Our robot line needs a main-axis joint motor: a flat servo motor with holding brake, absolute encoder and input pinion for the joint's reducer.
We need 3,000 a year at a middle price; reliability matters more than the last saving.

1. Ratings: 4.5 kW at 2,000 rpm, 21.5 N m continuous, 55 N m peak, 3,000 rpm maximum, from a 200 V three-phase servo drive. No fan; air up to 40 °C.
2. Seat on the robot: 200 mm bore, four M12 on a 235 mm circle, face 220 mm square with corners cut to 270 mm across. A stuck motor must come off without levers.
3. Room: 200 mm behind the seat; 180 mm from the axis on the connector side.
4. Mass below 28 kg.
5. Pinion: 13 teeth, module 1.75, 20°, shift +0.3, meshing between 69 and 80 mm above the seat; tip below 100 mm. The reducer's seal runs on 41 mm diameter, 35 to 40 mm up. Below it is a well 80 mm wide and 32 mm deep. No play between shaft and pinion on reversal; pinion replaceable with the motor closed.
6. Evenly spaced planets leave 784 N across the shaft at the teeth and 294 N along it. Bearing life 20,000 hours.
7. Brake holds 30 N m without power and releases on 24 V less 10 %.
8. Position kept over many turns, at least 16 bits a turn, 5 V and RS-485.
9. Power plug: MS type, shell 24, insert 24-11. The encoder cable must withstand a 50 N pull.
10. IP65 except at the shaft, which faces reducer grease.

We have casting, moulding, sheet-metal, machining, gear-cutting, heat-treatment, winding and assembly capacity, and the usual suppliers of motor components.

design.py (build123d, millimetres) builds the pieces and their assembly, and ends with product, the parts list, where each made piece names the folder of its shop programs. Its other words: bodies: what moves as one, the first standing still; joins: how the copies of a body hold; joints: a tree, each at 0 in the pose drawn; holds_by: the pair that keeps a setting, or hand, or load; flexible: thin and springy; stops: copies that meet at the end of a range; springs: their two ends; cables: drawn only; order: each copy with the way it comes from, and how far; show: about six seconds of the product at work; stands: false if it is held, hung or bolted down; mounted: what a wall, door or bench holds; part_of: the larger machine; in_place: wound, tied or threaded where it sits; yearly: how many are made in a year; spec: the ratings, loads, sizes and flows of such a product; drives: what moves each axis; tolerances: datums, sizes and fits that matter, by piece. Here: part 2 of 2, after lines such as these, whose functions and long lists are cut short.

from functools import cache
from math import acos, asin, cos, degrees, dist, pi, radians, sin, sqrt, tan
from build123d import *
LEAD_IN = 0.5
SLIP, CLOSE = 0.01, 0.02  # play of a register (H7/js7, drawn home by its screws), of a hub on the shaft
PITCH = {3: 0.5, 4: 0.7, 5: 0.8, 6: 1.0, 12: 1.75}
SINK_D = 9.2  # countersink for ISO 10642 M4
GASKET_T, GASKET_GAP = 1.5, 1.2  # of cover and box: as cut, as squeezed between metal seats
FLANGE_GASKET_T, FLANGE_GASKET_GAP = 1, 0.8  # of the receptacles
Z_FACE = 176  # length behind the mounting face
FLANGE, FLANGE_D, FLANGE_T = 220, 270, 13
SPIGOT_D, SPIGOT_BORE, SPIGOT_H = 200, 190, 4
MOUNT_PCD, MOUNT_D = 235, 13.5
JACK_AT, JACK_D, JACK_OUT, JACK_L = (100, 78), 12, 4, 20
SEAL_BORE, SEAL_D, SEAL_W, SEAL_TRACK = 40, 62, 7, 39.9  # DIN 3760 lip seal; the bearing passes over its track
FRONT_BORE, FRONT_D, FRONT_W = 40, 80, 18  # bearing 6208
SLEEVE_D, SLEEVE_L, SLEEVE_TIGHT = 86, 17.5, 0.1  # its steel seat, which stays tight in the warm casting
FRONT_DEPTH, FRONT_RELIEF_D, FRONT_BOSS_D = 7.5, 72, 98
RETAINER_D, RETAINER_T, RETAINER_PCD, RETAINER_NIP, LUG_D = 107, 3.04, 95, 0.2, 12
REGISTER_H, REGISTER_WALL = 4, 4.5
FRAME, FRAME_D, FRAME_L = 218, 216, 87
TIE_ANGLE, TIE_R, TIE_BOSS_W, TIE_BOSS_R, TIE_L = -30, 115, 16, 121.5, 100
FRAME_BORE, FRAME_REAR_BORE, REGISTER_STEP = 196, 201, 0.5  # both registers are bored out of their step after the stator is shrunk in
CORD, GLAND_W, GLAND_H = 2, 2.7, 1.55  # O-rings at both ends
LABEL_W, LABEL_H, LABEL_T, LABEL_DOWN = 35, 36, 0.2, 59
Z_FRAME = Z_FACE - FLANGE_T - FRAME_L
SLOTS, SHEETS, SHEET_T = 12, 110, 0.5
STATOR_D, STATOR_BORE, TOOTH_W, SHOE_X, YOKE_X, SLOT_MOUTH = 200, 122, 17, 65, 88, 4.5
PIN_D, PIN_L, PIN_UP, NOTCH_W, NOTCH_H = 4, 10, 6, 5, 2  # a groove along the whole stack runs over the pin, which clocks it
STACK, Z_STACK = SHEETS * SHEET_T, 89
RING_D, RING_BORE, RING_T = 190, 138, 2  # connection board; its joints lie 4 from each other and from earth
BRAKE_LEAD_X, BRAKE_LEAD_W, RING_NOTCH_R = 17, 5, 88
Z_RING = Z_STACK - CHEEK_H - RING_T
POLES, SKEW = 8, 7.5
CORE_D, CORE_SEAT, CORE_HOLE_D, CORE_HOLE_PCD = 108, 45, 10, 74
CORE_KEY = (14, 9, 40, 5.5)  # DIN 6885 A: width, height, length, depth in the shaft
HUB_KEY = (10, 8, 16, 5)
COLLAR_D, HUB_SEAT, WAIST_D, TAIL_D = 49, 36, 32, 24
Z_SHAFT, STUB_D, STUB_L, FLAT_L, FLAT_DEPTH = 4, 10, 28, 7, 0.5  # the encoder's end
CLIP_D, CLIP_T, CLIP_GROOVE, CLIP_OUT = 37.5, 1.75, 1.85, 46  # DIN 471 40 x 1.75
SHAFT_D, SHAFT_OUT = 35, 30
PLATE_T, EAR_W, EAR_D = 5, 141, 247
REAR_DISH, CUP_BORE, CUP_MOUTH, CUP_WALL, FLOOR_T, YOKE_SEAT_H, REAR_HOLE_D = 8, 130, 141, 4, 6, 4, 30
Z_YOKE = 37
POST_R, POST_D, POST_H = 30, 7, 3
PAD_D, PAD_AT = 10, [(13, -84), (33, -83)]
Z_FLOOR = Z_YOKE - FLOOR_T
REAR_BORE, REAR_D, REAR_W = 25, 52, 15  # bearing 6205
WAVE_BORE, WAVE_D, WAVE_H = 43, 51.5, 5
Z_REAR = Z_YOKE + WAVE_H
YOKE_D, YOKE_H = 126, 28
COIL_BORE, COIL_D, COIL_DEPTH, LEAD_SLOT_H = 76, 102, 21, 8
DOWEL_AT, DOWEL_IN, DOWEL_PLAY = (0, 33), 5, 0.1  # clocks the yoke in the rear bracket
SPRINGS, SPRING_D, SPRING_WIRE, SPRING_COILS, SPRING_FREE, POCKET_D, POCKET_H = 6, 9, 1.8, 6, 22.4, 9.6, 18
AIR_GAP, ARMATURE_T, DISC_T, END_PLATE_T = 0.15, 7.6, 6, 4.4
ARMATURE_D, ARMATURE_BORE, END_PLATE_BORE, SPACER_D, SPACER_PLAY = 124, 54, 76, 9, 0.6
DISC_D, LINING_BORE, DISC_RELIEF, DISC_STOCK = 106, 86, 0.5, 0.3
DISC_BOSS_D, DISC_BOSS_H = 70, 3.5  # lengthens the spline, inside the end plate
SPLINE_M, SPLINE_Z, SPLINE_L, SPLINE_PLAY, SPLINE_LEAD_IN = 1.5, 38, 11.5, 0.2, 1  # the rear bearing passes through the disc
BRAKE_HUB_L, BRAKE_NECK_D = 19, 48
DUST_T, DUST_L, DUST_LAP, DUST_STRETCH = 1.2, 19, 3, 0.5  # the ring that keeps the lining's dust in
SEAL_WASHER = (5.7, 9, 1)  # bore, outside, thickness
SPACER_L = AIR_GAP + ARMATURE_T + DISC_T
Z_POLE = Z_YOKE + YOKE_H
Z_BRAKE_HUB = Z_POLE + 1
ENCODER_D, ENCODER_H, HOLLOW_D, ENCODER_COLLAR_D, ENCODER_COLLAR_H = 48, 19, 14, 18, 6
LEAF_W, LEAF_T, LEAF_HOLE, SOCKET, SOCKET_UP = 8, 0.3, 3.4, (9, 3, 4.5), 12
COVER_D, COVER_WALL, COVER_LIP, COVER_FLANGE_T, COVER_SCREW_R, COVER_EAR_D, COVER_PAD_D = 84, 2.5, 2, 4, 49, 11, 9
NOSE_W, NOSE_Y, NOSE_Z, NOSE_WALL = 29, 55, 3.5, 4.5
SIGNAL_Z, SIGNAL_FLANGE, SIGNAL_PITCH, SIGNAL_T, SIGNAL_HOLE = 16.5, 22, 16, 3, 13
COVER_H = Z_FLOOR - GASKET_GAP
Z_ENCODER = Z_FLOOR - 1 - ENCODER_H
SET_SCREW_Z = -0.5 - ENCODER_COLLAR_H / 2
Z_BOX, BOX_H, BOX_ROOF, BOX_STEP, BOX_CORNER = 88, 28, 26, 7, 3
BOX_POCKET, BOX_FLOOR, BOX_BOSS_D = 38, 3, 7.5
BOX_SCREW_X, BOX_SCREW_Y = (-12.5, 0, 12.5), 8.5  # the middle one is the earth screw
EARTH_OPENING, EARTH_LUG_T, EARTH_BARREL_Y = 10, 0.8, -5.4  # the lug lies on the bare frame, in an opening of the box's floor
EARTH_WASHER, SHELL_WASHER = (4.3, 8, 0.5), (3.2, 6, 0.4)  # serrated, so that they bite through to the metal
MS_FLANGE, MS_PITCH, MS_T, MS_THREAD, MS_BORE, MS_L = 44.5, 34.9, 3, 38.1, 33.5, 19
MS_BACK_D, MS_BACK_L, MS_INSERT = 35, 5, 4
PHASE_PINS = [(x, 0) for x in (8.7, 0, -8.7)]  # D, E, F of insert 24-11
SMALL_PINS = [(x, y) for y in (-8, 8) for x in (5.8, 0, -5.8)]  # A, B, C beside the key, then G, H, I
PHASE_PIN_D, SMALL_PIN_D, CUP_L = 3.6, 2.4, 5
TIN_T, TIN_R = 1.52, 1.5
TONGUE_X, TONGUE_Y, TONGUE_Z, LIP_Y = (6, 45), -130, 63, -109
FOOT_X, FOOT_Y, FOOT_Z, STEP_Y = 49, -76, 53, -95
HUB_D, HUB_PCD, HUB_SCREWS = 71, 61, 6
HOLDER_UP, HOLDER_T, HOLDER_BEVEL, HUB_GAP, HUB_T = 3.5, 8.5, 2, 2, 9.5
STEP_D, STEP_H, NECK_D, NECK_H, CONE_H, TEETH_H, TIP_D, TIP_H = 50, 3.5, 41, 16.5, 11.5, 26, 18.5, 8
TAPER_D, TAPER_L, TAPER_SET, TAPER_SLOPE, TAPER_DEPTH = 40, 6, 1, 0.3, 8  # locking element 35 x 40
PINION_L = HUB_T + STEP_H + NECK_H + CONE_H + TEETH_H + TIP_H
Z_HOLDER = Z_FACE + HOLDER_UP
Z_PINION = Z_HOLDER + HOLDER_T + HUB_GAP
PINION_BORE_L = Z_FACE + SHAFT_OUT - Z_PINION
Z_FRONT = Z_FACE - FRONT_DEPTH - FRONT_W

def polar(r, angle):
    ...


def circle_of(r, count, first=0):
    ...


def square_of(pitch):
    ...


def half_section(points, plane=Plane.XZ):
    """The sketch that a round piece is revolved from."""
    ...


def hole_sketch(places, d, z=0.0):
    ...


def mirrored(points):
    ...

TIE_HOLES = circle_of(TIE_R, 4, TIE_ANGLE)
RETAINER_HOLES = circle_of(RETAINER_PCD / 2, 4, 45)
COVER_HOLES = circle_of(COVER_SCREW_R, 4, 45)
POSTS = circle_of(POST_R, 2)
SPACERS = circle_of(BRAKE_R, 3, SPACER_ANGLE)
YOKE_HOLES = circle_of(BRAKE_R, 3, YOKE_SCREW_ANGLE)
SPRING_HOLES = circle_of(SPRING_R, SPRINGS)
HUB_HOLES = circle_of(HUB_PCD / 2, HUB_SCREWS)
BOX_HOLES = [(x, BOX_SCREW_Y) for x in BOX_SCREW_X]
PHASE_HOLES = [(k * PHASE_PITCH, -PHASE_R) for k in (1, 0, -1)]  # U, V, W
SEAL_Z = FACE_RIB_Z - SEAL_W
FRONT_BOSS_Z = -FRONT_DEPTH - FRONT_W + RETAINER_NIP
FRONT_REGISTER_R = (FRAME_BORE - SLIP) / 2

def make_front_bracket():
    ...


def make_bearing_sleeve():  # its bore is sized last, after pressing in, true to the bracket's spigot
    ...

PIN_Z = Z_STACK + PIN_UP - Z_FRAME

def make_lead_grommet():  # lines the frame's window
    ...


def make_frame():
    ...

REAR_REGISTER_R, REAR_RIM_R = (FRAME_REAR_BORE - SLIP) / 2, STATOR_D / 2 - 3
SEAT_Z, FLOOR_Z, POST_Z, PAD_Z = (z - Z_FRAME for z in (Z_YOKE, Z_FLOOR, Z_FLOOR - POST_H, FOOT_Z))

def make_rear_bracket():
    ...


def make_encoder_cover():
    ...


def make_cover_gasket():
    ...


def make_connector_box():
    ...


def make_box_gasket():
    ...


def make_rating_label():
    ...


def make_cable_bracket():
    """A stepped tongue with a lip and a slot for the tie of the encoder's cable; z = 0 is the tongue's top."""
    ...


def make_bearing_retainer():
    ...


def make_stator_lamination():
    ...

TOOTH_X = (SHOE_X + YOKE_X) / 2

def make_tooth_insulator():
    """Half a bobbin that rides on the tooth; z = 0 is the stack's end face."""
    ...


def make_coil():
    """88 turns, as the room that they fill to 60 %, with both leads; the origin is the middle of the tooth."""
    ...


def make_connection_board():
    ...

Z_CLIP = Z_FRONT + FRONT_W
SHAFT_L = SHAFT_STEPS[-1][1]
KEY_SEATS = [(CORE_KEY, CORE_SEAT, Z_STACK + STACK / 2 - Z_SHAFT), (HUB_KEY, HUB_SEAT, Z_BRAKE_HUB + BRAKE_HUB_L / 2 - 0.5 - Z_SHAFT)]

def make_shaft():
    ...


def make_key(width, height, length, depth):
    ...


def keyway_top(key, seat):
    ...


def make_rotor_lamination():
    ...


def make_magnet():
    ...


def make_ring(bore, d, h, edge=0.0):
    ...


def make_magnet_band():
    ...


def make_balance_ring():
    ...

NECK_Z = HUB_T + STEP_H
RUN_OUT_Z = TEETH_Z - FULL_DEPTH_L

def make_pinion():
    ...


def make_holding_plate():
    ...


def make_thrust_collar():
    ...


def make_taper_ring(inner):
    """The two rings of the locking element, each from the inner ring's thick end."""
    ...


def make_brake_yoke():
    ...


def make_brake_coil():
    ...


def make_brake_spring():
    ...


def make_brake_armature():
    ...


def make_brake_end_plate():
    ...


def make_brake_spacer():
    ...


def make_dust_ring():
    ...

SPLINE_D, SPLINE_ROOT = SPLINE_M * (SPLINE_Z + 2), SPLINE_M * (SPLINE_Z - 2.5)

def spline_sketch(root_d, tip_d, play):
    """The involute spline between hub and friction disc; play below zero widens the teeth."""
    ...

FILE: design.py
BRAKE_HUB_SECTION = [(HUB_SEAT / 2, 0, LEAD_IN), (SPLINE_D / 2, 0, LEAD_IN), (SPLINE_D / 2, SPLINE_L, SPLINE_LEAD_IN), (BRAKE_NECK_D / 2, SPLINE_L),
                     (BRAKE_NECK_D / 2, BRAKE_HUB_L, LEAD_IN), (HUB_SEAT / 2, BRAKE_HUB_L, LEAD_IN)]


def make_brake_hub():
    with BuildPart() as hub:
        revolve(half_section(BRAKE_HUB_SECTION), Axis.Z)
        extrude(spline_sketch(SPLINE_ROOT, SPLINE_D + 0.2, 0), amount=BRAKE_HUB_L, mode=Mode.INTERSECT)
        with BuildSketch():
            Rectangle(keyway_top(HUB_KEY, HUB_SEAT), HUB_KEY[0], align=(Align.MIN, Align.CENTER))
        extrude(amount=BRAKE_HUB_L, mode=Mode.SUBTRACT)
    return hub.part


def disc_spline():
    return spline_sketch(SPLINE_D - 4 * SPLINE_M, SPLINE_D + 0.8, -SPLINE_PLAY)


def disc_pressing():
    """Pressed lining with a relieved middle and a boss, whose mouth leads the hub in; z = 0 is the lining's middle plane."""
    half, web, top, bore = DISC_T / 2 + DISC_STOCK, DISC_T / 2 - DISC_RELIEF, DISC_T / 2 + DISC_BOSS_H, SPLINE_ROOT / 2 - 0.3
    face = [(LINING_BORE / 2 - 1, web), (LINING_BORE / 2 + 0.6, half), (DISC_D / 2 - 0.2, half)]
    boss = [(bore - 0.2, 0), (bore, top - SPLINE_LEAD_IN), (SPLINE_D / 2 + 1, top), (DISC_BOSS_D / 2 - 1, top), (DISC_BOSS_D / 2, web)]
    with BuildPart() as disc:
        revolve(half_section([*boss, *face, (DISC_D / 2, 0), *mirrored(face), (bore, -web)]), Axis.Z)
    return disc.part


def make_friction_disc():
    """Faced on both sides, as its thickness sets the air gap, and broached."""
    spline = disc_spline()
    with BuildPart() as disc:
        add(disc_pressing())
        extrude(spline, amount=DISC_T + DISC_BOSS_H, both=True, mode=Mode.SUBTRACT)
        for side in (1, -1):
            with BuildSketch(Plane.XY.offset(side * DISC_T / 2)):
                Circle(DISC_D)
                Circle(LINING_BORE / 2 - 2, mode=Mode.SUBTRACT)
            extrude(amount=side, mode=Mode.SUBTRACT)
    return disc.part


# ---------------------------------------------------------------- bought parts
def make_screw(size, length, kind="cap"):
    """ISO 4762 (cap), ISO 7045 (pan), ISO 7380 (button) or ISO 10642 (sunk); the shank points to -z."""
    r, tip = size / 2, min(0.6, 0.12 * size)
    shank = [(0, -length), (r, -length, tip)]
    with BuildPart() as screw:
        if kind == "pan":
            revolve(half_section([*shank, (r, 0), (2.8, 0), (2.8, 1.1), (2.4, 1.9), (1.6, 2.4), (0, 2.4)]), Axis.Z)
            with BuildSketch(Plane.XY.offset(2.4)):
                Rectangle(3, 0.7)
                Rectangle(0.7, 3)
            extrude(amount=-1.4, mode=Mode.SUBTRACT)
        elif kind == "button":
            revolve(half_section([*shank, (r, 0), (4.75, 0), (4.75, 0.4), (4.3, 1.1), (3.3, 2), (1.9, 2.75), (0, 2.75)]), Axis.Z)
            with BuildSketch(Plane.XY.offset(2.75)):
                RegularPolygon(1.5, 6, major_radius=False)
            extrude(amount=-2, mode=Mode.SUBTRACT)
        else:
            head, key = {4: (7, 3), 5: (8.5, 4), 6: (10, 5), 12: (18, 10)}[size] if kind == "cap" else (2.24 * size, 2.5)
            top = size if kind == "cap" else 0
            crown = [(r, 0), (head / 2, 0), (head / 2, top, size / 10)] if kind == "cap" else [(r, r - head / 2), (head / 2, 0)]
            revolve(half_section([*shank, *crown, (0, top)]), Axis.Z)
            with BuildSketch(Plane.XY.offset(top)):
                RegularPolygon(key / 2, 6, major_radius=False)
            extrude(amount=-0.5 * size, mode=Mode.SUBTRACT)
    return screw.part


def make_pin():
    with BuildPart() as pin:
        revolve(half_section([(0, 0), (PIN_D / 2, 0, 0.4), (PIN_D / 2, PIN_L, 0.4), (0, PIN_L)]), Axis.Z)
    return pin.part


def make_set_screw(size, length):
    """ISO 4026; z = 0 is its top."""
    with BuildPart() as screw:
        revolve(half_section([(0, -length), (size / 2, -length, 0.12 * size), (size / 2, 0), (0, 0)]), Axis.Z)
        with BuildSketch():
            RegularPolygon(size / 4, 6, major_radius=False)
        extrude(amount=-0.5 * size, mode=Mode.SUBTRACT)
    return screw.part


def make_encoder_body():
    leaf = Z_FLOOR - POST_H - Z_ENCODER
    with BuildPart() as body:
        revolve(half_section([(0, 0), (ENCODER_D / 2, 0, 1), (ENCODER_D / 2, ENCODER_H, LEAD_IN), (0, ENCODER_H)]), Axis.Z)
        with BuildSketch(Plane.XY.offset(leaf)):
            SlotCenterToCenter(2 * POST_R, LEAF_W)
            with Locations(*POSTS):
                Circle(LEAF_HOLE / 2, mode=Mode.SUBTRACT)
        extrude(amount=-LEAF_T)
        with Locations((0, -ENCODER_D / 2, SOCKET_UP)):  # the harness's keyed plug in its socket
            Box(SOCKET[0], 2 * SOCKET[1], SOCKET[2])
        extrude(hole_sketch([(0, 0)], HOLLOW_D + 0.1), amount=ENCODER_H, mode=Mode.SUBTRACT)
    return body.part


def make_encoder_hollow_shaft():
    low, high = SET_SCREW_Z - ENCODER_COLLAR_H / 2, SET_SCREW_Z + ENCODER_COLLAR_H / 2
    with BuildPart() as shaft:
        revolve(half_section([(STUB_D / 2, low), (ENCODER_COLLAR_D / 2, low, 0.3), (ENCODER_COLLAR_D / 2, high), (HOLLOW_D / 2, high),
                              (HOLLOW_D / 2, ENCODER_H), (STUB_D / 2, ENCODER_H, LEAD_IN)]), Axis.Z)
        extrude(Plane.YZ * hole_sketch([(0, SET_SCREW_Z)], 3), amount=ENCODER_COLLAR_D, mode=Mode.SUBTRACT)
    return shaft.part


def make_bearing_ring(bore, d, width, inner):
    """A sealed deep-groove ball bearing in two parts; the outer one carries the balls and seals."""
    wall = 0.16 * (d - bore)
    split = bore / 2 + wall
    if inner:
        section = [(bore / 2, 0, 1), (split, 0), (split, width), (bore / 2, width, 1)]
    else:
        side = [(split + 0.05, 0.5), (d / 2 - wall, 0.5), (d / 2 - wall, 0), (d / 2, 0, 1)]
        section = [*side, *[(p[0], width - p[1], *p[2:]) for p in reversed(side)]]
    with BuildPart() as ring:
        revolve(half_section(section), Axis.Z)
    return ring.part


def make_shaft_seal():
    lip, rim = SEAL_BORE / 2, SEAL_D / 2
    with BuildPart() as seal:
        revolve(half_section([(lip + 0.6, 0), (rim, 0, 0.6), (rim, SEAL_W), (rim - 1.8, SEAL_W), (rim - 1.8, 1.8), (lip + 2.5, 1.8), (lip + 3, 5.8),
                              (lip + 1, 5.8), (lip - 0.2, 4.6), (lip + 0.6, 3)]), Axis.Z)
    return seal.part


def make_o_ring(bore):
    with BuildPart() as ring:
        Torus(bore / 2 + CORD / 2, CORD / 2)
    return ring.part


def make_circlip():
    with BuildPart() as clip:
        with BuildSketch():
            Circle(CLIP_OUT / 2)
            with Locations(polar(CLIP_D / 2 + 3, 11), polar(CLIP_D / 2 + 3, -11)):
                Circle(3)
                Circle(1.25, mode=Mode.SUBTRACT)
            Circle(CLIP_D / 2, mode=Mode.SUBTRACT)
            Rectangle(CLIP_OUT, 2, align=(Align.MIN, Align.CENTER), mode=Mode.SUBTRACT)
        extrude(amount=CLIP_T)
    return clip.part


def make_power_receptacle():
    """MS3102A24-11P; z = 0 is the back of its flange."""
    top, crest = MS_T + MS_L, MS_THREAD / 2
    ridges = [(crest - 0.5 * (k % 2 == 0), MS_T + 3 + k * 25.4 / 36) for k in range(21)]
    with BuildPart() as shell:
        with BuildSketch():
            RectangleRounded(MS_FLANGE, MS_FLANGE, 4.5)
            with Locations(*square_of(MS_PITCH)):
                Circle(1.85, mode=Mode.SUBTRACT)
        extrude(amount=MS_T)
        revolve(half_section([(0, -MS_BACK_L), (MS_BACK_D / 2, -MS_BACK_L, LEAD_IN), (MS_BACK_D / 2, 0), (crest - 0.5, MS_T), *ridges, (crest - 0.5, top, LEAD_IN),
                              (MS_BORE / 2, top), (MS_BORE / 2, MS_T + MS_INSERT), (0, MS_T + MS_INSERT)]), Axis.Z)
        with BuildSketch(Plane.XY.offset(MS_T + MS_INSERT)):  # polarising key
            with Locations((0, -MS_BORE / 2)):
                Rectangle(2, 2.4)
        extrude(amount=MS_L - MS_INSERT - 1)
        extrude(hole_sketch(PHASE_PINS, PHASE_PIN_D), amount=top, both=True, mode=Mode.SUBTRACT)
        extrude(hole_sketch(SMALL_PINS, SMALL_PIN_D), amount=top, both=True, mode=Mode.SUBTRACT)
    return shell.part


def make_contact(d):
    r, back, seat, tip = d / 2, -MS_BACK_L - CUP_L, MS_T + MS_INSERT, MS_T + MS_L - 1.5
    with BuildPart() as contact:
        revolve(half_section([(0, back), (r + 0.7, back), (r + 0.7, -MS_BACK_L), (r, -MS_BACK_L), (r, seat), (r + 0.3, seat), (r, seat + 1),
                              (r, tip, r / 2), (0, tip)]), Axis.Z)
    return contact.part


def make_flange_gasket(flange, corner, bore, pitch, hole):
    with BuildPart() as gasket:
        with BuildSketch():
            RectangleRounded(flange, flange, corner)
            Circle(bore / 2, mode=Mode.SUBTRACT)
            with Locations(*square_of(pitch)):
                Circle(hole / 2, mode=Mode.SUBTRACT)
        extrude(amount=FLANGE_GASKET_T)
    return gasket.part


def make_encoder_receptacle():
    with BuildPart() as shell:
        with BuildSketch():
            RectangleRounded(SIGNAL_FLANGE, SIGNAL_FLANGE, 3)
            with Locations(*square_of(SIGNAL_PITCH)):
                Circle(1.6, mode=Mode.SUBTRACT)
        extrude(amount=SIGNAL_T)
        revolve(half_section([(0, -6), (SIGNAL_HOLE / 2 - 0.2, -6, LEAD_IN), (SIGNAL_HOLE / 2 - 0.2, 0), (7.5, SIGNAL_T), (7.5, 14, LEAD_IN), (6, 14), (6, 6), (0, 6)]), Axis.Z)
        extrude(hole_sketch([*circle_of(3.8, 8), (-1.2, 0), (1.2, 0)], 0.8, 6), amount=6)
    return shell.part


def make_earth_lug():
    with BuildPart() as lug:
        with BuildSketch():
            Circle(4)
            Rectangle(4.5, -EARTH_BARREL_Y, align=(Align.CENTER, Align.MAX))
            Circle(2.15, mode=Mode.SUBTRACT)
        extrude(amount=EARTH_LUG_T)
        with BuildSketch():
            with Locations((0, EARTH_BARREL_Y)):
                Rectangle(4.5, 2.6)
        extrude(amount=4)
    return lug.part


# ---------------------------------------------------------------- places
def at(z, xy=(0, 0), turn=0, down=False):
    """On the motor's axis or beside it; down turns the piece over."""
    return Location((*xy, z), (0, 0, turn)) * Location((0, 0, 0), (180 * down, 0, 0))


def on_side(y, z, xy=(0, 0)):
    """Facing out of the connectors' side."""
    return Location((xy[0], -y, z + xy[1]), (90, 0, 0))


TOOTH_ANGLES = [360 * k / SLOTS for k in range(SLOTS)]
ON_TOOTH = Location((TOOTH_X, 0, 0))
Y_BOX = FRAME / 2
Y_RECEPTACLE, Y_SIGNAL = Y_BOX + BOX_H + FLANGE_GASKET_GAP, NOSE_Y + FLANGE_GASKET_GAP
SQUEEZE, FLANGE_SQUEEZE = (GASKET_T - GASKET_GAP) / 2, (FLANGE_GASKET_T - FLANGE_GASKET_GAP) / 2
Z_END_PLATE = Z_POLE + SPACER_L
Y_LUG = Y_BOX + EARTH_WASHER[2]
Z_TAPER = Z_PINION + TAPER_DEPTH - TAPER_L - TAPER_SET

if __name__ == "__main__":
    stator_sheet, rotor_sheet, insulator, coil, magnet = make_stator_lamination(), make_rotor_lamination(), make_tooth_insulator(), make_coil(), make_magnet()
    balance_ring, spring, spacer, seal_washer = make_balance_ring(), make_brake_spring(), make_brake_spacer(), make_ring(*SEAL_WASHER)
    phase_pin, small_pin = make_contact(PHASE_PIN_D), make_contact(SMALL_PIN_D)
    pin, earth_washer, shell_washer = make_pin(), make_ring(*EARTH_WASHER), make_ring(*SHELL_WASHER)
    m3x5, m3x8, m3x10 = make_screw(3, 5, "pan"), make_screw(3, 8, "pan"), make_screw(3, 10, "pan")
    m4x8, m4x10, m4x12_sunk = make_screw(4, 8), make_screw(4, 10), make_screw(4, 12, "sunk")
    m5x16, m5x20, m5x25_button, tie_bolt = make_screw(5, 16), make_screw(5, 20), make_screw(5, 25, "button"), make_screw(6, TIE_L)
    assembly = Compound(children=[
        at(Z_FACE) * make_front_bracket(),  # Front bracket-1
        at(Z_FRAME) * make_frame(),  # Frame-1
        at(Z_FRAME) * make_rear_bracket(),  # Rear bracket-1
        *[at(Z_FRAME - PLATE_T, xy, down=True) * tie_bolt for xy in TIE_HOLES],  # Tie bolt
        at(Z_FRAME + FRAME_L - GLAND_H / 2) * make_o_ring(FRAME_BORE),  # Front O-ring-1
        at(Z_FRAME + GLAND_H / 2) * make_o_ring(FRAME_REAR_BORE),  # Rear O-ring-1
        at(Z_FACE + JACK_OUT - JACK_L, JACK_AT, down=True) * make_screw(JACK_D, JACK_L),  # Jack screw-1
        Location((FRAME / 2, 0, Z_FACE - LABEL_DOWN), (90, 90, 0)) * make_rating_label(),  # Rating label-1
        at(Z_FACE + SEAL_Z) * make_shaft_seal(),  # Shaft seal-1
        at(Z_FACE - FRONT_DEPTH - SLEEVE_L) * make_bearing_sleeve(),  # Bearing sleeve-1
        at(Z_FRONT) * make_bearing_ring(FRONT_BORE, FRONT_D, FRONT_W, False),  # Front bearing outer ring-1
        at(Z_FRONT) * make_bearing_ring(FRONT_BORE, FRONT_D, FRONT_W, True),  # Front bearing inner ring-1
        at(Z_FRONT, down=True) * make_bearing_retainer(),  # Bearing retainer-1
        *[at(Z_FRONT - RETAINER_T + (SINK_D - 2.24 * 4) / 2, xy, down=True) * m4x12_sunk for xy in RETAINER_HOLES],  # Retainer screw, thread lock
        at(Z_REAR) * make_bearing_ring(REAR_BORE, REAR_D, REAR_W, False),  # Rear bearing outer ring-1
        at(Z_REAR) * make_bearing_ring(REAR_BORE, REAR_D, REAR_W, True),  # Rear bearing inner ring-1
        at(Z_YOKE) * make_ring(WAVE_BORE, WAVE_D, WAVE_H),  # Wave spring-1
        *[at(Z_STACK + k * SHEET_T) * stator_sheet for k in range(SHEETS)],  # Stator lamination
        Location((0, STATOR_D / 2 - NOTCH_H + 0.2, Z_FRAME + PIN_Z), (-90, 0, 0)) * pin,  # Stator pin-1
        *[at(z, turn=a, down=z == Z_STACK) * ON_TOOTH * insulator for z in (Z_STACK + STACK, Z_STACK) for a in TOOTH_ANGLES],  # Tooth insulator
        *[at(Z_STACK + STACK / 2, turn=a) * ON_TOOTH * coil for a in TOOTH_ANGLES],  # Stator coil
        at(Z_RING) * make_connection_board(),  # Connection board-1
        at(Z_SHAFT) * make_shaft(),  # Shaft-1
        at(Z_CLIP) * make_circlip(),  # Circlip-1
        at(Z_SHAFT + KEY_SEATS[0][2], (CORE_SEAT / 2 - CORE_KEY[3], 0)) * make_key(*CORE_KEY),  # Core key-1
        at(Z_SHAFT + KEY_SEATS[1][2], (HUB_SEAT / 2 - HUB_KEY[3], 0)) * make_key(*HUB_KEY),  # Hub key-1
        *[at(Z_STACK + STACK - (k + 1) * SHEET_T) * rotor_sheet for k in range(SHEETS)],  # Rotor lamination
        *[at(Z_STACK + row * STACK / 2, turn=row * SKEW + 360 * k / POLES) * magnet for row in (1, 0) for k in range(POLES)],  # Rotor magnet
        at(Z_STACK) * make_magnet_band(),  # Magnet band-1
        *[at(z, down=z == Z_STACK) * balance_ring for z in (Z_STACK + STACK, Z_STACK)],  # Balance ring
        at(Z_HOLDER) * make_holding_plate(),  # Holding plate-1
        at(Z_HOLDER + HOLDER_T) * make_thrust_collar(),  # Thrust collar-1
        at(Z_TAPER) * make_taper_ring(True),  # Inner taper ring-1
        at(Z_TAPER) * make_taper_ring(False),  # Outer taper ring-1
        at(Z_PINION) * make_pinion(),  # Pinion-1
        *[at(Z_PINION + HUB_T, xy) * m5x20 for xy in HUB_HOLES],  # Hub screw, thread lock
        at(Z_YOKE) * make_brake_yoke(),  # Brake yoke-1
        at(Z_YOKE + DOWEL_IN - PIN_L, DOWEL_AT) * pin,  # Yoke dowel-1
        at(Z_POLE - COIL_DEPTH) * make_brake_coil(),  # Brake coil-1
        *[at(Z_POLE - POCKET_H, xy) * spring for xy in SPRING_HOLES],  # Brake spring
        *[at(Z_POLE, xy) * spacer for xy in SPACERS],  # Brake spacer
        at(Z_POLE + AIR_GAP) * make_brake_armature(),  # Brake armature-1
        at(Z_END_PLATE - DISC_T / 2) * make_friction_disc(),  # Friction disc-1
        at(Z_END_PLATE) * make_brake_end_plate(),  # Brake end plate-1
        *[at(Z_END_PLATE + END_PLATE_T, xy) * m5x25_button for xy in SPACERS],  # Brake screw, thread lock
        at(Z_POLE - DUST_LAP) * make_dust_ring(),  # Dust ring-1
        *[at(Z_FLOOR, xy, down=True) * seal_washer for xy in YOKE_HOLES],  # Yoke screw seal
        *[at(Z_FLOOR - SEAL_WASHER[2], xy, down=True) * m5x16 for xy in YOKE_HOLES],  # Yoke screw, thread lock
        at(Z_BRAKE_HUB + BRAKE_HUB_L, down=True) * make_brake_hub(),  # Brake hub-1
        at(Z_ENCODER) * make_encoder_body(),  # Encoder body-1
        at(Z_ENCODER) * make_encoder_hollow_shaft(),  # Encoder hollow shaft-1
        Location((STUB_D / 2 - FLAT_DEPTH + 4, 0, Z_ENCODER + SET_SCREW_Z), (0, 90, 0)) * make_set_screw(3, 4),  # Encoder set screw, thread lock-1
        *[at(Z_FLOOR - POST_H - LEAF_T, xy, down=True) * m3x5 for xy in POSTS],  # Encoder screw, thread lock
        at(COVER_H - SQUEEZE) * make_cover_gasket(),  # Cover gasket-1
        at(0) * make_encoder_cover(),  # Encoder cover-1
        *[at(COVER_H - COVER_FLANGE_T, xy, down=True) * m4x10 for xy in COVER_HOLES],  # Cover screw, thread lock
        on_side(NOSE_Y - FLANGE_SQUEEZE, SIGNAL_Z) * make_flange_gasket(SIGNAL_FLANGE, 3, SIGNAL_HOLE, SIGNAL_PITCH, 3.2),  # Encoder receptacle gasket-1
        on_side(Y_SIGNAL, SIGNAL_Z) * make_encoder_receptacle(),  # Encoder receptacle-1
        *[on_side(Y_SIGNAL + SIGNAL_T, SIGNAL_Z, xy) * m3x8 for xy in square_of(SIGNAL_PITCH)],  # Encoder receptacle screw, thread lock
        on_side(Y_BOX, Z_BOX) * make_lead_grommet(),  # Lead grommet-1
        on_side(Y_BOX - SQUEEZE, Z_BOX) * make_box_gasket(),  # Box gasket-1
        on_side(Y_BOX, Z_BOX) * make_connector_box(),  # Connector box-1
        *[on_side(Y_BOX + BOX_FLOOR, Z_BOX, xy) * m4x10 for xy in BOX_HOLES[::2]],  # Box screw, thread lock
        on_side(Y_LUG, Z_BOX, BOX_HOLES[1]) * make_earth_lug(),  # Earth lug-1
        *[on_side(y, Z_BOX, BOX_HOLES[1]) * earth_washer for y in (Y_BOX, Y_LUG + EARTH_LUG_T)],  # Earth washer
        on_side(Y_LUG + EARTH_LUG_T + EARTH_WASHER[2], Z_BOX, BOX_HOLES[1]) * m4x10,  # Earth screw-1
        on_side(Y_BOX + BOX_H - FLANGE_SQUEEZE, Z_BOX) * make_flange_gasket(MS_FLANGE, 4.5, MS_BACK_D + 1, MS_PITCH, 3.7),  # Receptacle gasket-1
        on_side(Y_RECEPTACLE, Z_BOX) * make_power_receptacle(),  # Power receptacle-1
        *[on_side(Y_RECEPTACLE, Z_BOX, xy) * phase_pin for xy in PHASE_PINS],  # Phase contact
        *[on_side(Y_RECEPTACLE, Z_BOX, xy) * small_pin for xy in SMALL_PINS],  # Small contact
        *[on_side(Y_RECEPTACLE + MS_T, Z_BOX, xy) * shell_washer for xy in square_of(MS_PITCH)],  # Shell washer
        *[on_side(Y_RECEPTACLE + MS_T + SHELL_WASHER[2], Z_BOX, xy) * m3x10 for xy in square_of(MS_PITCH)],  # Power receptacle screw, thread lock
        at(TONGUE_Z) * make_cable_bracket(),  # Cable bracket-1
        *[at(FOOT_Z - TIN_T, xy, down=True) * m4x8 for xy in PAD_AT],  # Bracket screw, thread lock
    ])

# ---------------------------------------------------------------- product
UP, DOWN, SIDE = [0, 0, 1], [0, 0, -1], [0, -1, 0]
PAINT, BRIGHT, BLACK = "#3d424b paint", "steel", "blackened steel"


def copies(name, count, first=1):
    return [f"{name}-{k}" for k in range(first, first + count)]


def made(name, material, finish, **more):
    return {name: {"folder": name.lower().replace(" ", "_"), "material": material, "finish": finish, **more}}


def put(names, way, travel):
    return {"put": [names] if isinstance(names, str) else names, "from": way, "travel": travel}


def toleranced(datums, *features):
    return {"general": "ISO 2768-mK", "datums": datums, "features": list(features)}


def fit(d, z, size, **more):
    """A round face about the piece's axis."""
    return {"at": [d / 2, 0, z], "size": size, **more}


def level(d, z, band):
    """An end face, where it has the diameter d."""
    return {"at": [d / 2, 0, z], "place": band}


def wire(d, colour, *points):
    return {"d": d, "finish": f"{colour} plastic", "through": [["housing", list(p), list(way)] for p, way in points]}


# Supply rails, all from the robot's cabinet:
#   200 V three-phase from the servo drive, 23.5 A rated, 85 A peak: U, V, W on contacts D, E, F, 3.5 mm2 leads, connection board, coils in star
#   24 V, 0.75 A from the brake output, which the stop circuit cuts: contacts A, B, 0.5 mm2 leads, brake coil
#   protective earth: contacts G, H, earth lug on its own screw in the bare frame; the box through its bare seat, the receptacle's shell through serrated washers
#   5 V, 0.1 A and 3.6 V from the battery, with one RS-485 pair: encoder receptacle, harness, the encoder's socket
# Fuses, overload protection, the brake's surge suppressor and the battery are in the cabinet.
# The leads to the power receptacle are 40 longer than drawn, so that it can be drawn out and soldered; they lie folded in the box
Y_CUP = -(Y_RECEPTACLE - MS_BACK_L - CUP_L)
Z_LEAD, Z_PLUG, PLUG_PITCH = Z_POLE - LEAD_SLOT_H + 2, Z_ENCODER + SOCKET_UP, 1.25
CABLES = [
    *[wire(3.6, colour, ((x, y, Z_RING + RING_T), UP), ((x, y - 11, Z_RING + RING_T + 11), SIDE), ((x, -Y_BOX, Z_RING + RING_T + 11), SIDE), ((cup, Y_CUP, Z_BOX), SIDE))
      for colour, (x, y), (cup, _) in zip(("red", "white", "black"), PHASE_HOLES, PHASE_PINS)],
    *[wire(1.4, "yellow", ((x, -47.5, Z_LEAD), SIDE), ((x, -59.7, Z_LEAD), SIDE), ((x, -64.7, Z_LEAD + 5), UP), ((x, -70.7, 70.4), SIDE),
           ((x, -86.6, 70.4), SIDE), ((x, -91.4, 75.2), UP), ((x - 0.5, -91.4, 77.5), [-0.3, 0, 1]), ((x - 4.4, -98.5, 84.5), SIDE), ((x - 4.4, -110, 84.5), SIDE),
           ((cup, Y_CUP, Z_BOX + low), SIDE))
      for x, (cup, low) in zip((BRAKE_LEAD_X + 0.8, BRAKE_LEAD_X - 0.8), SMALL_PINS[:2])],
    *[wire(2.6, "green", ((x, -Y_LUG - 4, Z_BOX + BOX_SCREW_Y + EARTH_BARREL_Y), SIDE), ((cup, Y_CUP, Z_BOX + high), SIDE))
      for x, (cup, high) in zip((1.4, -1.3), SMALL_PINS[3:5])],
    # the encoder's harness hangs in a loop, so that the cover comes off before its plug is pulled
    *[wire(1, colour, ((x, -ENCODER_D / 2 - SOCKET[1], Z_PLUG), SIDE), ((x, -30.3, Z_PLUG - 3.3), DOWN), ((x, -30.3, 11), DOWN), ((x, -33.6, 7.7), SIDE), ((x, -36.9, 11), UP),
           ((x, -36.9, 25), UP), ((x, -40.2, 28.3), SIDE), ((x, -43.5, 25), DOWN), ((x, -43.5, SIGNAL_Z + 3.4), DOWN), ((x, -46.9, SIGNAL_Z), SIDE), ((x, 6 - Y_SIGNAL, SIGNAL_Z), SIDE))
      for x, colour in zip((PLUG_PITCH * k for k in range(-2, 3)), ("orange", "red", "black", "blue", "white"))],
]

STATOR_SHEETS, ROTOR_SHEETS = copies("Stator lamination", SHEETS), copies("Rotor lamination", SHEETS)
INSULATORS, COILS, MAGNETS = copies("Tooth insulator", 2 * SLOTS), copies("Stator coil", SLOTS), copies("Rotor magnet", 2 * POLES)
CONTACTS = [*copies("Phase contact", 3), *copies("Small contact", 6)]
RECEPTACLE = "receptacle MS3102A24-11P, 9 pins, 46 A"
ENCODER = "absolute encoder 48 mm, 17 bits, multi-turn, hollow shaft 10, with bearings and leaf-spring coupling, 5 V 0.1 A, RS-485"

product = {
    "name": "Robot joint servo motor, 4.5 kW flat type with brake, absolute encoder and input pinion",
    "yearly": 3000,
    "pieces": {
        **made("Front bracket", "aluminium A356", PAINT),  # one finish, though spigot and mounting face stay bare
        **made("Frame", "aluminium 6063-T6", PAINT),
        **made("Rear bracket", "aluminium A380", PAINT),
        **made("Encoder cover", "aluminium A380", PAINT),
        **made("Connector box", "aluminium A380", PAINT),
        **made("Cable bracket", "structural steel S355", "black paint"),
        **made("Rating label", "PET", "white plastic"),
        **made("Cover gasket", "rubber NBR", "black rubber"),
        **made("Box gasket", "rubber NBR", "black rubber"),
        **made("Lead grommet", "rubber NBR", "black rubber"),
        **made("Bearing sleeve", "steel C45", BRIGHT),
        **made("Bearing retainer", "mild steel S235", "zinc steel"),
        **made("Stator lamination", "electrical steel M400-50A", BRIGHT),

        **made("Rotor lamination", "electrical steel M400-50A", BRIGHT),
        **made("Tooth insulator", "PBT-GF30 V0", "white plastic"),
        **made("Connection board", "FR4", "green plastic"),
        **made("Shaft", "steel C45", BRIGHT),
        **made("Balance ring", "steel C45", BRIGHT),
        **made("Pinion", "case-hardening steel 16MnCr5", BRIGHT),
        **made("Holding plate", "alloy steel 42CrMo4", BRIGHT),
        **made("Thrust collar", "steel C45", BRIGHT),
        **made("Brake yoke", "mild steel S235", "zinc steel"),
        **made("Brake armature", "mild steel S235", BRIGHT),
        **made("Brake end plate", "mild steel S235", BRIGHT),
        **made("Brake spacer", "free-cutting steel 11SMnPb30", BRIGHT),
        **made("Brake spring", "spring steel", BRIGHT),
        **made("Friction disc", "bakelite", "brown plastic"),
        **made("Brake hub", "alloy steel 42CrMo4", BRIGHT),
        **made("Dust ring", "rubber EPDM", "black rubber"),
        "Stator coil": {"bought": "enamelled copper wire 1.12 mm, class F, 88 turns on aramid paper, 200 V 5.9 A", "material": "copper", "finish": "copper", "grams": 145},
        "Brake coil": {"bought": "enamelled copper wire 0.425 mm, 950 turns, potted: 24 V 18 W coil of a 35 N m brake", "material": "copper", "finish": "copper", "grams": 365},
        "Rotor magnet": {"bought": "NdFeB arc magnet N38SH, 41 x 5.6 x 27.5, nickel plated", "material": "NdFeB", "finish": "nickel", "grams": 38},
        "Magnet band": {"bought": "glass-fibre epoxy banding tape 0.4 x 55", "material": "glass fibre", "finish": "#c9b97a plastic", "grams": 15},
        "Front bearing outer ring": {"bought": "ball bearing 6208-2RS, 40 x 80 x 18", "material": "steel", "finish": BRIGHT, "grams": 250},
        "Front bearing inner ring": {"bought": "ball bearing 6208-2RS, 40 x 80 x 18", "material": "steel", "finish": BRIGHT, "grams": 120},
        "Rear bearing outer ring": {"bought": "ball bearing 6205-2RS, 25 x 52 x 15", "material": "steel", "finish": BRIGHT, "grams": 87},
        "Rear bearing inner ring": {"bought": "ball bearing 6205-2RS, 25 x 52 x 15", "material": "steel", "finish": BRIGHT, "grams": 43},
        "Wave spring": {"bought": "wave spring of three turns for a 52 mm bearing, free height 10, 200 N at 5", "material": "spring steel", "finish": BLACK, "grams": 7},
        "Shaft seal": {"bought": "radial shaft seal DIN 3760 A 40 x 62 x 7 FKM", "material": "rubber FKM", "finish": "black rubber", "grams": 20},
        "Front O-ring": {"bought": f"ORING {FRAME_BORE}x{CORD}", "material": "rubber NBR"},
        "Rear O-ring": {"bought": f"ORING {FRAME_REAR_BORE}x{CORD}", "material": "rubber NBR"},
        "Circlip": {"bought": "circlip DIN 471 40 x 1.75", "material": "spring steel", "finish": BLACK, "grams": 6, "flexible": True},
        "Core key": {"bought": "parallel key DIN 6885 A 14 x 9 x 40", "material": "steel", "finish": BRIGHT, "grams": 37},
        "Hub key": {"bought": "parallel key DIN 6885 A 10 x 8 x 16", "material": "steel", "finish": BRIGHT, "grams": 9},
        "Stator pin": {"bought": f"ISO2338 {PIN_D}x{PIN_L}"},
        "Yoke dowel": {"bought": f"ISO2338 {PIN_D}x{PIN_L}"},
        "Inner taper ring": {"bought": "taper ring clamp, slit locking element 35 x 40", "material": "steel", "finish": BRIGHT, "grams": 7},
        "Outer taper ring": {"bought": "taper ring clamp, slit locking element 35 x 40", "material": "steel", "finish": BRIGHT, "grams": 7},
        "Encoder body": {"bought": ENCODER, "material": "aluminium", "finish": "black plastic", "grams": 60},
        "Encoder hollow shaft": {"bought": ENCODER, "material": "steel", "finish": BRIGHT, "grams": 20,
                                 "threads": [{"male": False, "d": 3, "pitch": PITCH[3], "from": [ENCODER_COLLAR_D / 2, 0, SET_SCREW_Z], "to": [STUB_D / 2, 0, SET_SCREW_Z]}]},
        "Power receptacle": {"bought": RECEPTACLE, "material": "aluminium", "finish": "#25272c paint", "grams": 48},
        "Phase contact": {"bought": RECEPTACLE, "material": "brass", "finish": "silver", "grams": 3},
        "Small contact": {"bought": RECEPTACLE, "material": "brass", "finish": "silver", "grams": 1.4},
        "Receptacle gasket": {"bought": "flange gasket for MS3102 shell 24", "material": "rubber CR", "finish": "black rubber", "grams": 1.4},
        "Encoder receptacle": {"bought": "sealed flange receptacle, 10 pins, 3 A", "material": "PBT", "finish": "black plastic", "grams": 7},
        "Encoder receptacle gasket": {"bought": "flange gasket 22 x 22 for the encoder's receptacle", "material": "rubber CR", "finish": "black rubber", "grams": 0.4},
        "Yoke screw seal": {"bought": "bonded seal for M5, 5.7 x 9 x 1, steel with an NBR lip", "material": "steel", "finish": "zinc steel", "grams": 0.3},
        "Earth lug": {"bought": "ring terminal M4, 5.5 mm2, bent", "material": "copper", "finish": "tin", "grams": 0.6},
        "Earth washer": {"bought": "serrated lock washer DIN 6798 A 4.3", "material": "spring steel", "finish": "zinc steel", "grams": 0.1},
        "Shell washer": {"bought": "serrated lock washer DIN 6798 A 3.2", "material": "spring steel", "finish": BLACK, "grams": 0.05},
        # thread lock also seals the threads that go through a wall
        "Tie bolt": {"bought": f"ISO4762 M6x{TIE_L}", "finish": BLACK},
        "Jack screw": {"bought": f"ISO4762 M{JACK_D}x{JACK_L}", "finish": "zinc steel"},  # pushes the motor off its seat; backed out before mounting
        "Hub screw, thread lock": {"bought": "ISO4762 M5x20", "finish": BLACK},
        "Brake screw, thread lock": {"bought": "ISO7380 M5x25", "finish": BLACK},
        "Yoke screw, thread lock": {"bought": "ISO4762 M5x16", "finish": BLACK},
        "Retainer screw, thread lock": {"bought": "ISO10642 M4x12"},
        "Encoder screw, thread lock": {"bought": "ISO7045 M3x5"},
        "Encoder set screw, thread lock": {"bought": "ISO4026 M3x4"},
        "Cover screw, thread lock": {"bought": "ISO4762 M4x10", "finish": BLACK},
        "Box screw, thread lock": {"bought": "ISO4762 M4x10"},
        "Earth screw": {"bought": "ISO4762 M4x10"},
        "Bracket screw, thread lock": {"bought": "ISO4762 M4x8", "finish": BLACK},
        "Encoder receptacle screw, thread lock": {"bought": "ISO7045 M3x8", "finish": BLACK},
        "Power receptacle screw, thread lock": {"bought": "ISO7045 M3x10", "finish": BLACK},
    },
    "bodies": {
        "housing": ["Front bracket-1"],
        "rotor": ["Shaft-1", "Front bearing inner ring-1", "Rear bearing inner ring-1", "Circlip-1", "Core key-1", "Hub key-1", *ROTOR_SHEETS, *MAGNETS, "Magnet band-1",
                  *copies("Balance ring", 2), "Holding plate-1", "Thrust collar-1", "Inner taper ring-1", "Outer taper ring-1", "Pinion-1", *copies("Hub screw, thread lock", HUB_SCREWS),
                  "Encoder hollow shaft-1", "Encoder set screw, thread lock-1",
                  "Brake hub-1", "Friction disc-1"],  # the disc also floats along its spline
        "armature": ["Brake armature-1"],
    },
    "joins": [
        *[[a, b, "glue"] for sheets in (STATOR_SHEETS, ROTOR_SHEETS) for a, b in zip(sheets, sheets[1:])],  # bonding varnish
        *[[sheet, "Frame-1", "press"] for sheet in STATOR_SHEETS],  # shrunk into the heated frame
        *[[sheet, "Shaft-1", "glue"] for sheet in ROTOR_SHEETS[::11]],  # the whole bore is bonded and keyed
        ["Stator pin-1", "Frame-1", "press"],
        ["Yoke dowel-1", "Brake yoke-1", "press"],
        ["Bearing sleeve-1", "Front bracket-1", "press"],
        *[[name, STATOR_SHEETS[-1 if k < SLOTS else 0], "glue"] for k, name in enumerate(INSULATORS)],  # impregnating varnish, along half of the stack
        *[[COILS[k % SLOTS], name, "linked"] for k, name in enumerate(INSULATORS)],
        *[[name, "Connection board-1", "solder"] for name in COILS],
        *[[name, ROTOR_SHEETS[SHEETS // 4 + k // POLES * SHEETS // 2], "glue"] for k, name in enumerate(MAGNETS)],  # each lies on half of the stack
        *[["Magnet band-1", name, "glue"] for name in MAGNETS],
        *[[name, "Shaft-1", "press"] for name in (*copies("Balance ring", 2), "Brake hub-1", "Front bearing inner ring-1", "Rear bearing inner ring-1", "Core key-1", "Hub key-1")],
        ["Circlip-1", "Shaft-1", "snap"],
        ["Shaft seal-1", "Front bracket-1", "press"],
        ["Inner taper ring-1", "Shaft-1", "clamp"],
        ["Outer taper ring-1", "Pinion-1", "clamp"],
        ["Brake coil-1", "Brake yoke-1", "glue"],
        ["Dust ring-1", "Brake yoke-1", "glue"],  # rubber-toughened cyanoacrylate for 120 C, on a primer, as the warm ring loses its stretch
        ["Dust ring-1", "Brake end plate-1", "press"],  # stretched over it
        ["Lead grommet-1", "Frame-1", "glue"],
        ["Rating label-1", "Frame-1", "glue"],
    ],
    "joints": [
        {"name": "shaft", "type": "hinge", "on": "housing", "moves": "rotor", "at": [0, 0, Z_FACE], "axis": UP},
        {"name": "brake", "type": "slide", "on": "housing", "moves": "armature", "at": [0, 0, Z_POLE], "axis": DOWN, "range": [0, AIR_GAP],
         "holds_by": ["Brake armature-1", "Friction disc-1"]},
    ],
    "stops": [{"joint": "brake", "at": 0, "between": ["Brake armature-1", "Friction disc-1"]}, {"joint": "brake", "at": AIR_GAP, "between": ["Brake armature-1", "Brake yoke-1"]}],
    "springs": [{"copy": name, "from": ["housing", [x, y, Z_POLE - POCKET_H]], "to": ["armature", [x, y, Z_POLE + AIR_GAP]]} for name, (x, y) in zip(copies("Brake spring", SPRINGS), SPRING_HOLES)],
    "drives": [
        {"joint": "shaft", "by": ["Stator coil-1", "Rotor magnet-1"], "rated": 21.5, "peak": 55, "speed": 18000, "brake": True},
    ],
    "cables": CABLES,
    "order": [
        put("Front bracket-1", UP, 50),
        put("Bearing sleeve-1", DOWN, 30),  # then bored to size
        put(["Front bearing outer ring-1", "Front bearing inner ring-1"], DOWN, 30),
        put("Bearing retainer-1", DOWN, 20),
        put(copies("Retainer screw, thread lock", 4), DOWN, 20),
        {"group": "rotor", "steps": [
            put("Shaft-1", UP, 10),
            put("Balance ring-1", DOWN, 150),
            put("Core key-1", [1, 0, 0], 60),
            *[put(sheet, DOWN, 150) for sheet in ROTOR_SHEETS],
            put("Balance ring-2", DOWN, 95),
            put(MAGNETS[:POLES], DOWN, 65),
            put(MAGNETS[POLES:], DOWN, 35),
            {"put": ["Magnet band-1"], "in_place": "wound"},
            put("Hub key-1", [1, 0, 0], 60),
            put("Brake hub-1", DOWN, 90),
            put(["Rear bearing outer ring-1", "Rear bearing inner ring-1"], DOWN, 60)]},
        put("@rotor", DOWN, 70),
        put("Circlip-1", UP, 50),
        put("Shaft seal-1", UP, 45),
        put("Front O-ring-1", DOWN, 170),
        {"group": "frame", "steps": [
            put("Frame-1", UP, 10),
            put("Stator pin-1", [0, 1, 0], 20),
            {"group": "stator", "steps": [
                *[put(sheet, UP, 5) for sheet in STATOR_SHEETS],
                put(INSULATORS[:SLOTS], UP, 30),
                put(INSULATORS[SLOTS:], DOWN, 30),
                {"put": COILS, "in_place": "wound"},
                put("Connection board-1", DOWN, 10)]},  # soldered, then dipped in varnish with the winding
            put("@stator", DOWN, 90)]},  # once the frame has cooled, its registers are bored true to the stator
        put("@frame", DOWN, 170),
        {"group": "rear end", "steps": [
            put("Rear bracket-1", UP, 10),
            {"group": "brake", "steps": [
                put("Brake yoke-1", UP, 10),
                put("Yoke dowel-1", DOWN, 10),
                put("Brake coil-1", UP, 25),
                put(copies("Brake spring", SPRINGS), UP, 25),
                put(copies("Brake spacer", 3), UP, 20),
                put("Brake armature-1", UP, 20),
                put("Friction disc-1", UP, 20),  # centred by a plug in the bearing's seat until the screws are tight
                put("Brake end plate-1", UP, 20),
                put(copies("Brake screw, thread lock", 3), UP, 30),
                put("Dust ring-1", UP, 30)]},
            put("@brake", UP, 55),
            put(copies("Yoke screw seal", 3), DOWN, 10),
            put(copies("Yoke screw, thread lock", 3), DOWN, 25),
            put("Wave spring-1", UP, 55),
            put("Rear O-ring-1", UP, 15)]},
        put("@rear end", DOWN, 90),  # with the brake lifted; the bearing leads it for 14 before the spline meets, and the register comes last
        put(copies("Tie bolt", 4), DOWN, 110),
        put(["Encoder body-1", "Encoder hollow shaft-1"], DOWN, 35),
        put(copies("Encoder screw, thread lock", 2), DOWN, 30),
        put("Encoder set screw, thread lock-1", [1, 0, 0], 20),  # tightened last, so that no length of the motor strains the encoder
        put("Cover gasket-1", DOWN, 35),
        {"group": "cover", "steps": [
            put("Encoder cover-1", DOWN, 10),
            put("Encoder receptacle gasket-1", SIDE, 10),
            put("Encoder receptacle-1", SIDE, 15),
            put(copies("Encoder receptacle screw, thread lock", 4), SIDE, 25)]},
        put("@cover", DOWN, 35),
        put(copies("Cover screw, thread lock", 4), DOWN, 45),
        put("Lead grommet-1", SIDE, 15),
        {"group": "box", "steps": [put("Connector box-1", SIDE, 10), put("Box gasket-1", [0, 1, 0], 10)]},
        put("@box", SIDE, 10),
        put(copies("Box screw, thread lock", 2), SIDE, 40),
        put("Earth washer-1", SIDE, 30),
        put("Earth lug-1", SIDE, 30),
        put("Earth washer-2", SIDE, 30),
        put("Earth screw-1", SIDE, 40),
        put("Receptacle gasket-1", SIDE, 10),
        put(["Power receptacle-1", *CONTACTS], SIDE, 20),
        put(copies("Shell washer", 4), SIDE, 25),
        put(copies("Power receptacle screw, thread lock", 4), SIDE, 35),
        put("Cable bracket-1", DOWN, 70),
        put(copies("Bracket screw, thread lock", 2), DOWN, 70),
        put("Rating label-1", [1, 0, 0], 10),
        put("Holding plate-1", UP, 30),
        put("Thrust collar-1", UP, 25),
        put(["Inner taper ring-1", "Outer taper ring-1"], UP, 20),
        put("Pinion-1", UP, 20),
        put(copies("Hub screw, thread lock", HUB_SCREWS), UP, 90),
        put("Jack screw-1", DOWN, 25),
    ],
    "show": [
        {"move": {"brake": AIR_GAP}, "seconds": 0.5},
        {"move": {"shaft": 720}, "seconds": 2.5},
        {"move": {"shaft": 0}, "seconds": 2.5},
        {"move": {"brake": 0}, "seconds": 0.5},
    ],
    "tolerances": {
        "Front bracket": toleranced([[0, FLANGE / 2 - 5, 0], [SPIGOT_D / 2, 0, SPIGOT_H / 2]],
                                    fit(SPIGOT_D, SPIGOT_H / 2, "h7"), fit(SLEEVE_D, -FRONT_DEPTH - SLEEVE_L / 2, "H6", position=0.04),
                                    fit(2 * FRONT_REGISTER_R, -FLANGE_T - REGISTER_H / 2, "js7", position=0.04), level(FLANGE - 10, -FLANGE_T, 0.05),
                                    level((FRONT_D + FRONT_RELIEF_D) / 2, -FRONT_DEPTH, 0.03), level((SLEEVE_D + FRONT_BOSS_D) / 2, FRONT_BOSS_Z, 0.03)),
        "Bearing sleeve": toleranced([[(FRONT_D + SLEEVE_D) / 4, 0, SLEEVE_L], [(SLEEVE_D + SLEEVE_TIGHT) / 2, 0, SLEEVE_L / 2]],
                                     fit(SLEEVE_D + SLEEVE_TIGHT, SLEEVE_L / 2, "js6"), fit(FRONT_D, SLEEVE_L / 2, "H6", position=0.02, ra=1.6)),
        "Frame": toleranced([[FRAME / 2 - 2, 0, 0], [STATOR_D / 2, 0, FRAME_L / 2]],
                            fit(STATOR_D, FRAME_L / 2, "H7"), fit(FRAME_REAR_BORE, REGISTER_H - 1, "H7", position=0.04),
                            fit(FRAME_BORE, FRAME_L - REGISTER_H + 1, "H7", position=0.04), level(FRAME - 4, FRAME_L, 0.05)),
        "Rear bracket": toleranced([[FRAME / 2 - 3, 0, 0], [REAR_REGISTER_R, 0, REGISTER_H / 2]],
                                   fit(2 * REAR_REGISTER_R, REGISTER_H / 2, "js7"), fit(YOKE_D, SEAT_Z + YOKE_SEAT_H / 2, "H7", position=0.04), level(COIL_BORE, SEAT_Z, 0.05)),
        "Shaft": toleranced([[(FRONT_BORE + COLLAR_D) / 4, 0, Z_FRONT - Z_SHAFT], [FRONT_BORE / 2, 0, Z_FRONT + FRONT_W / 2 - Z_SHAFT]],
                            fit(FRONT_BORE, Z_FRONT + FRONT_W / 2 - Z_SHAFT, [0, 0.013], ra=0.8),  # tight in the bearing
                            fit(REAR_BORE, Z_REAR + REAR_W / 2 - Z_SHAFT, [0, 0.011], position=0.02, ra=0.8),
                            fit(SHAFT_D, SHAFT_L - 10, "h6", position=0.02), fit(STUB_D - CLOSE, STUB_L / 2, "js6", position=0.02),
                            level((REAR_BORE + WAIST_D) / 2, Z_REAR + REAR_W - Z_SHAFT, 0.1), level(-(HUB_SEAT + CORE_SEAT) / 2, Z_BRAKE_HUB + BRAKE_HUB_L - Z_SHAFT, 0.1)),
        "Brake yoke": toleranced([[COIL_BORE / 2, 0, 0], [(YOKE_D - SLIP) / 2, 0, YOKE_SEAT_H / 2]],
                                 fit(YOKE_D - SLIP, YOKE_SEAT_H / 2, "js7"), fit(REAR_D, WAVE_H + REAR_W / 2, "H6", position=0.03, ra=1.6), level((REAR_D + COIL_BORE) / 2, YOKE_H, 0.05)),
        # these three set the brake's gap
        "Brake spacer": toleranced([[SPACER_D / 2 - 1, 0, 0]], level(SPACER_D - 2, SPACER_L, 0.01)),
        "Brake armature": toleranced([[COIL_D / 2, 0, 0]], level(COIL_D, ARMATURE_T, 0.01)),
        "Friction disc": toleranced([[(DISC_D + LINING_BORE) / 4, 0, -DISC_T / 2]], level((DISC_D + LINING_BORE) / 2, DISC_T / 2, 0.02)),
        "Pinion": toleranced([[TAPER_D / 2 + 3, 0, 0], [(SHAFT_D + CLOSE) / 2, 0, (TAPER_DEPTH + PINION_BORE_L) / 2]],
                             fit(SHAFT_D + CLOSE, (TAPER_DEPTH + PINION_BORE_L) / 2, "js6"), fit(TAPER_D, TAPER_DEPTH / 2, "H7", position=0.02),
                             fit(NECK_D, NECK_Z + NECK_H / 2, "h8", position=0.02, ra=0.4)),
    },
    "part_of": "industrial robot",
    "stands": False,
    "mounted": ["Front bracket-1"],
    "spec": {"grams": 25000, "volts": 200, "watts": 4500, "ip": 65, "rpm": 3000,  # 24 kg with brake, and 1 kg for the pinion and its clamp
             "size": [FLANGE, None, None], "mates": [["Front bracket-1", f"PCD {MOUNT_PCD}"]],
             # the shaft's rated loads; the pinion drives two or three planets of the reducer, whose tooth forces cancel
             "loads": [{"on": "Pinion-1", "newtons": 784, "way": [1, 0, 0], "at": [0, 0, Z_PINION + RUN_OUT_Z]},
                       {"on": "Pinion-1", "newtons": 294, "way": DOWN, "at": [0, 0, Z_PINION + PINION_L]}, {"joint": "shaft", "newton_metres": 55}]},
}
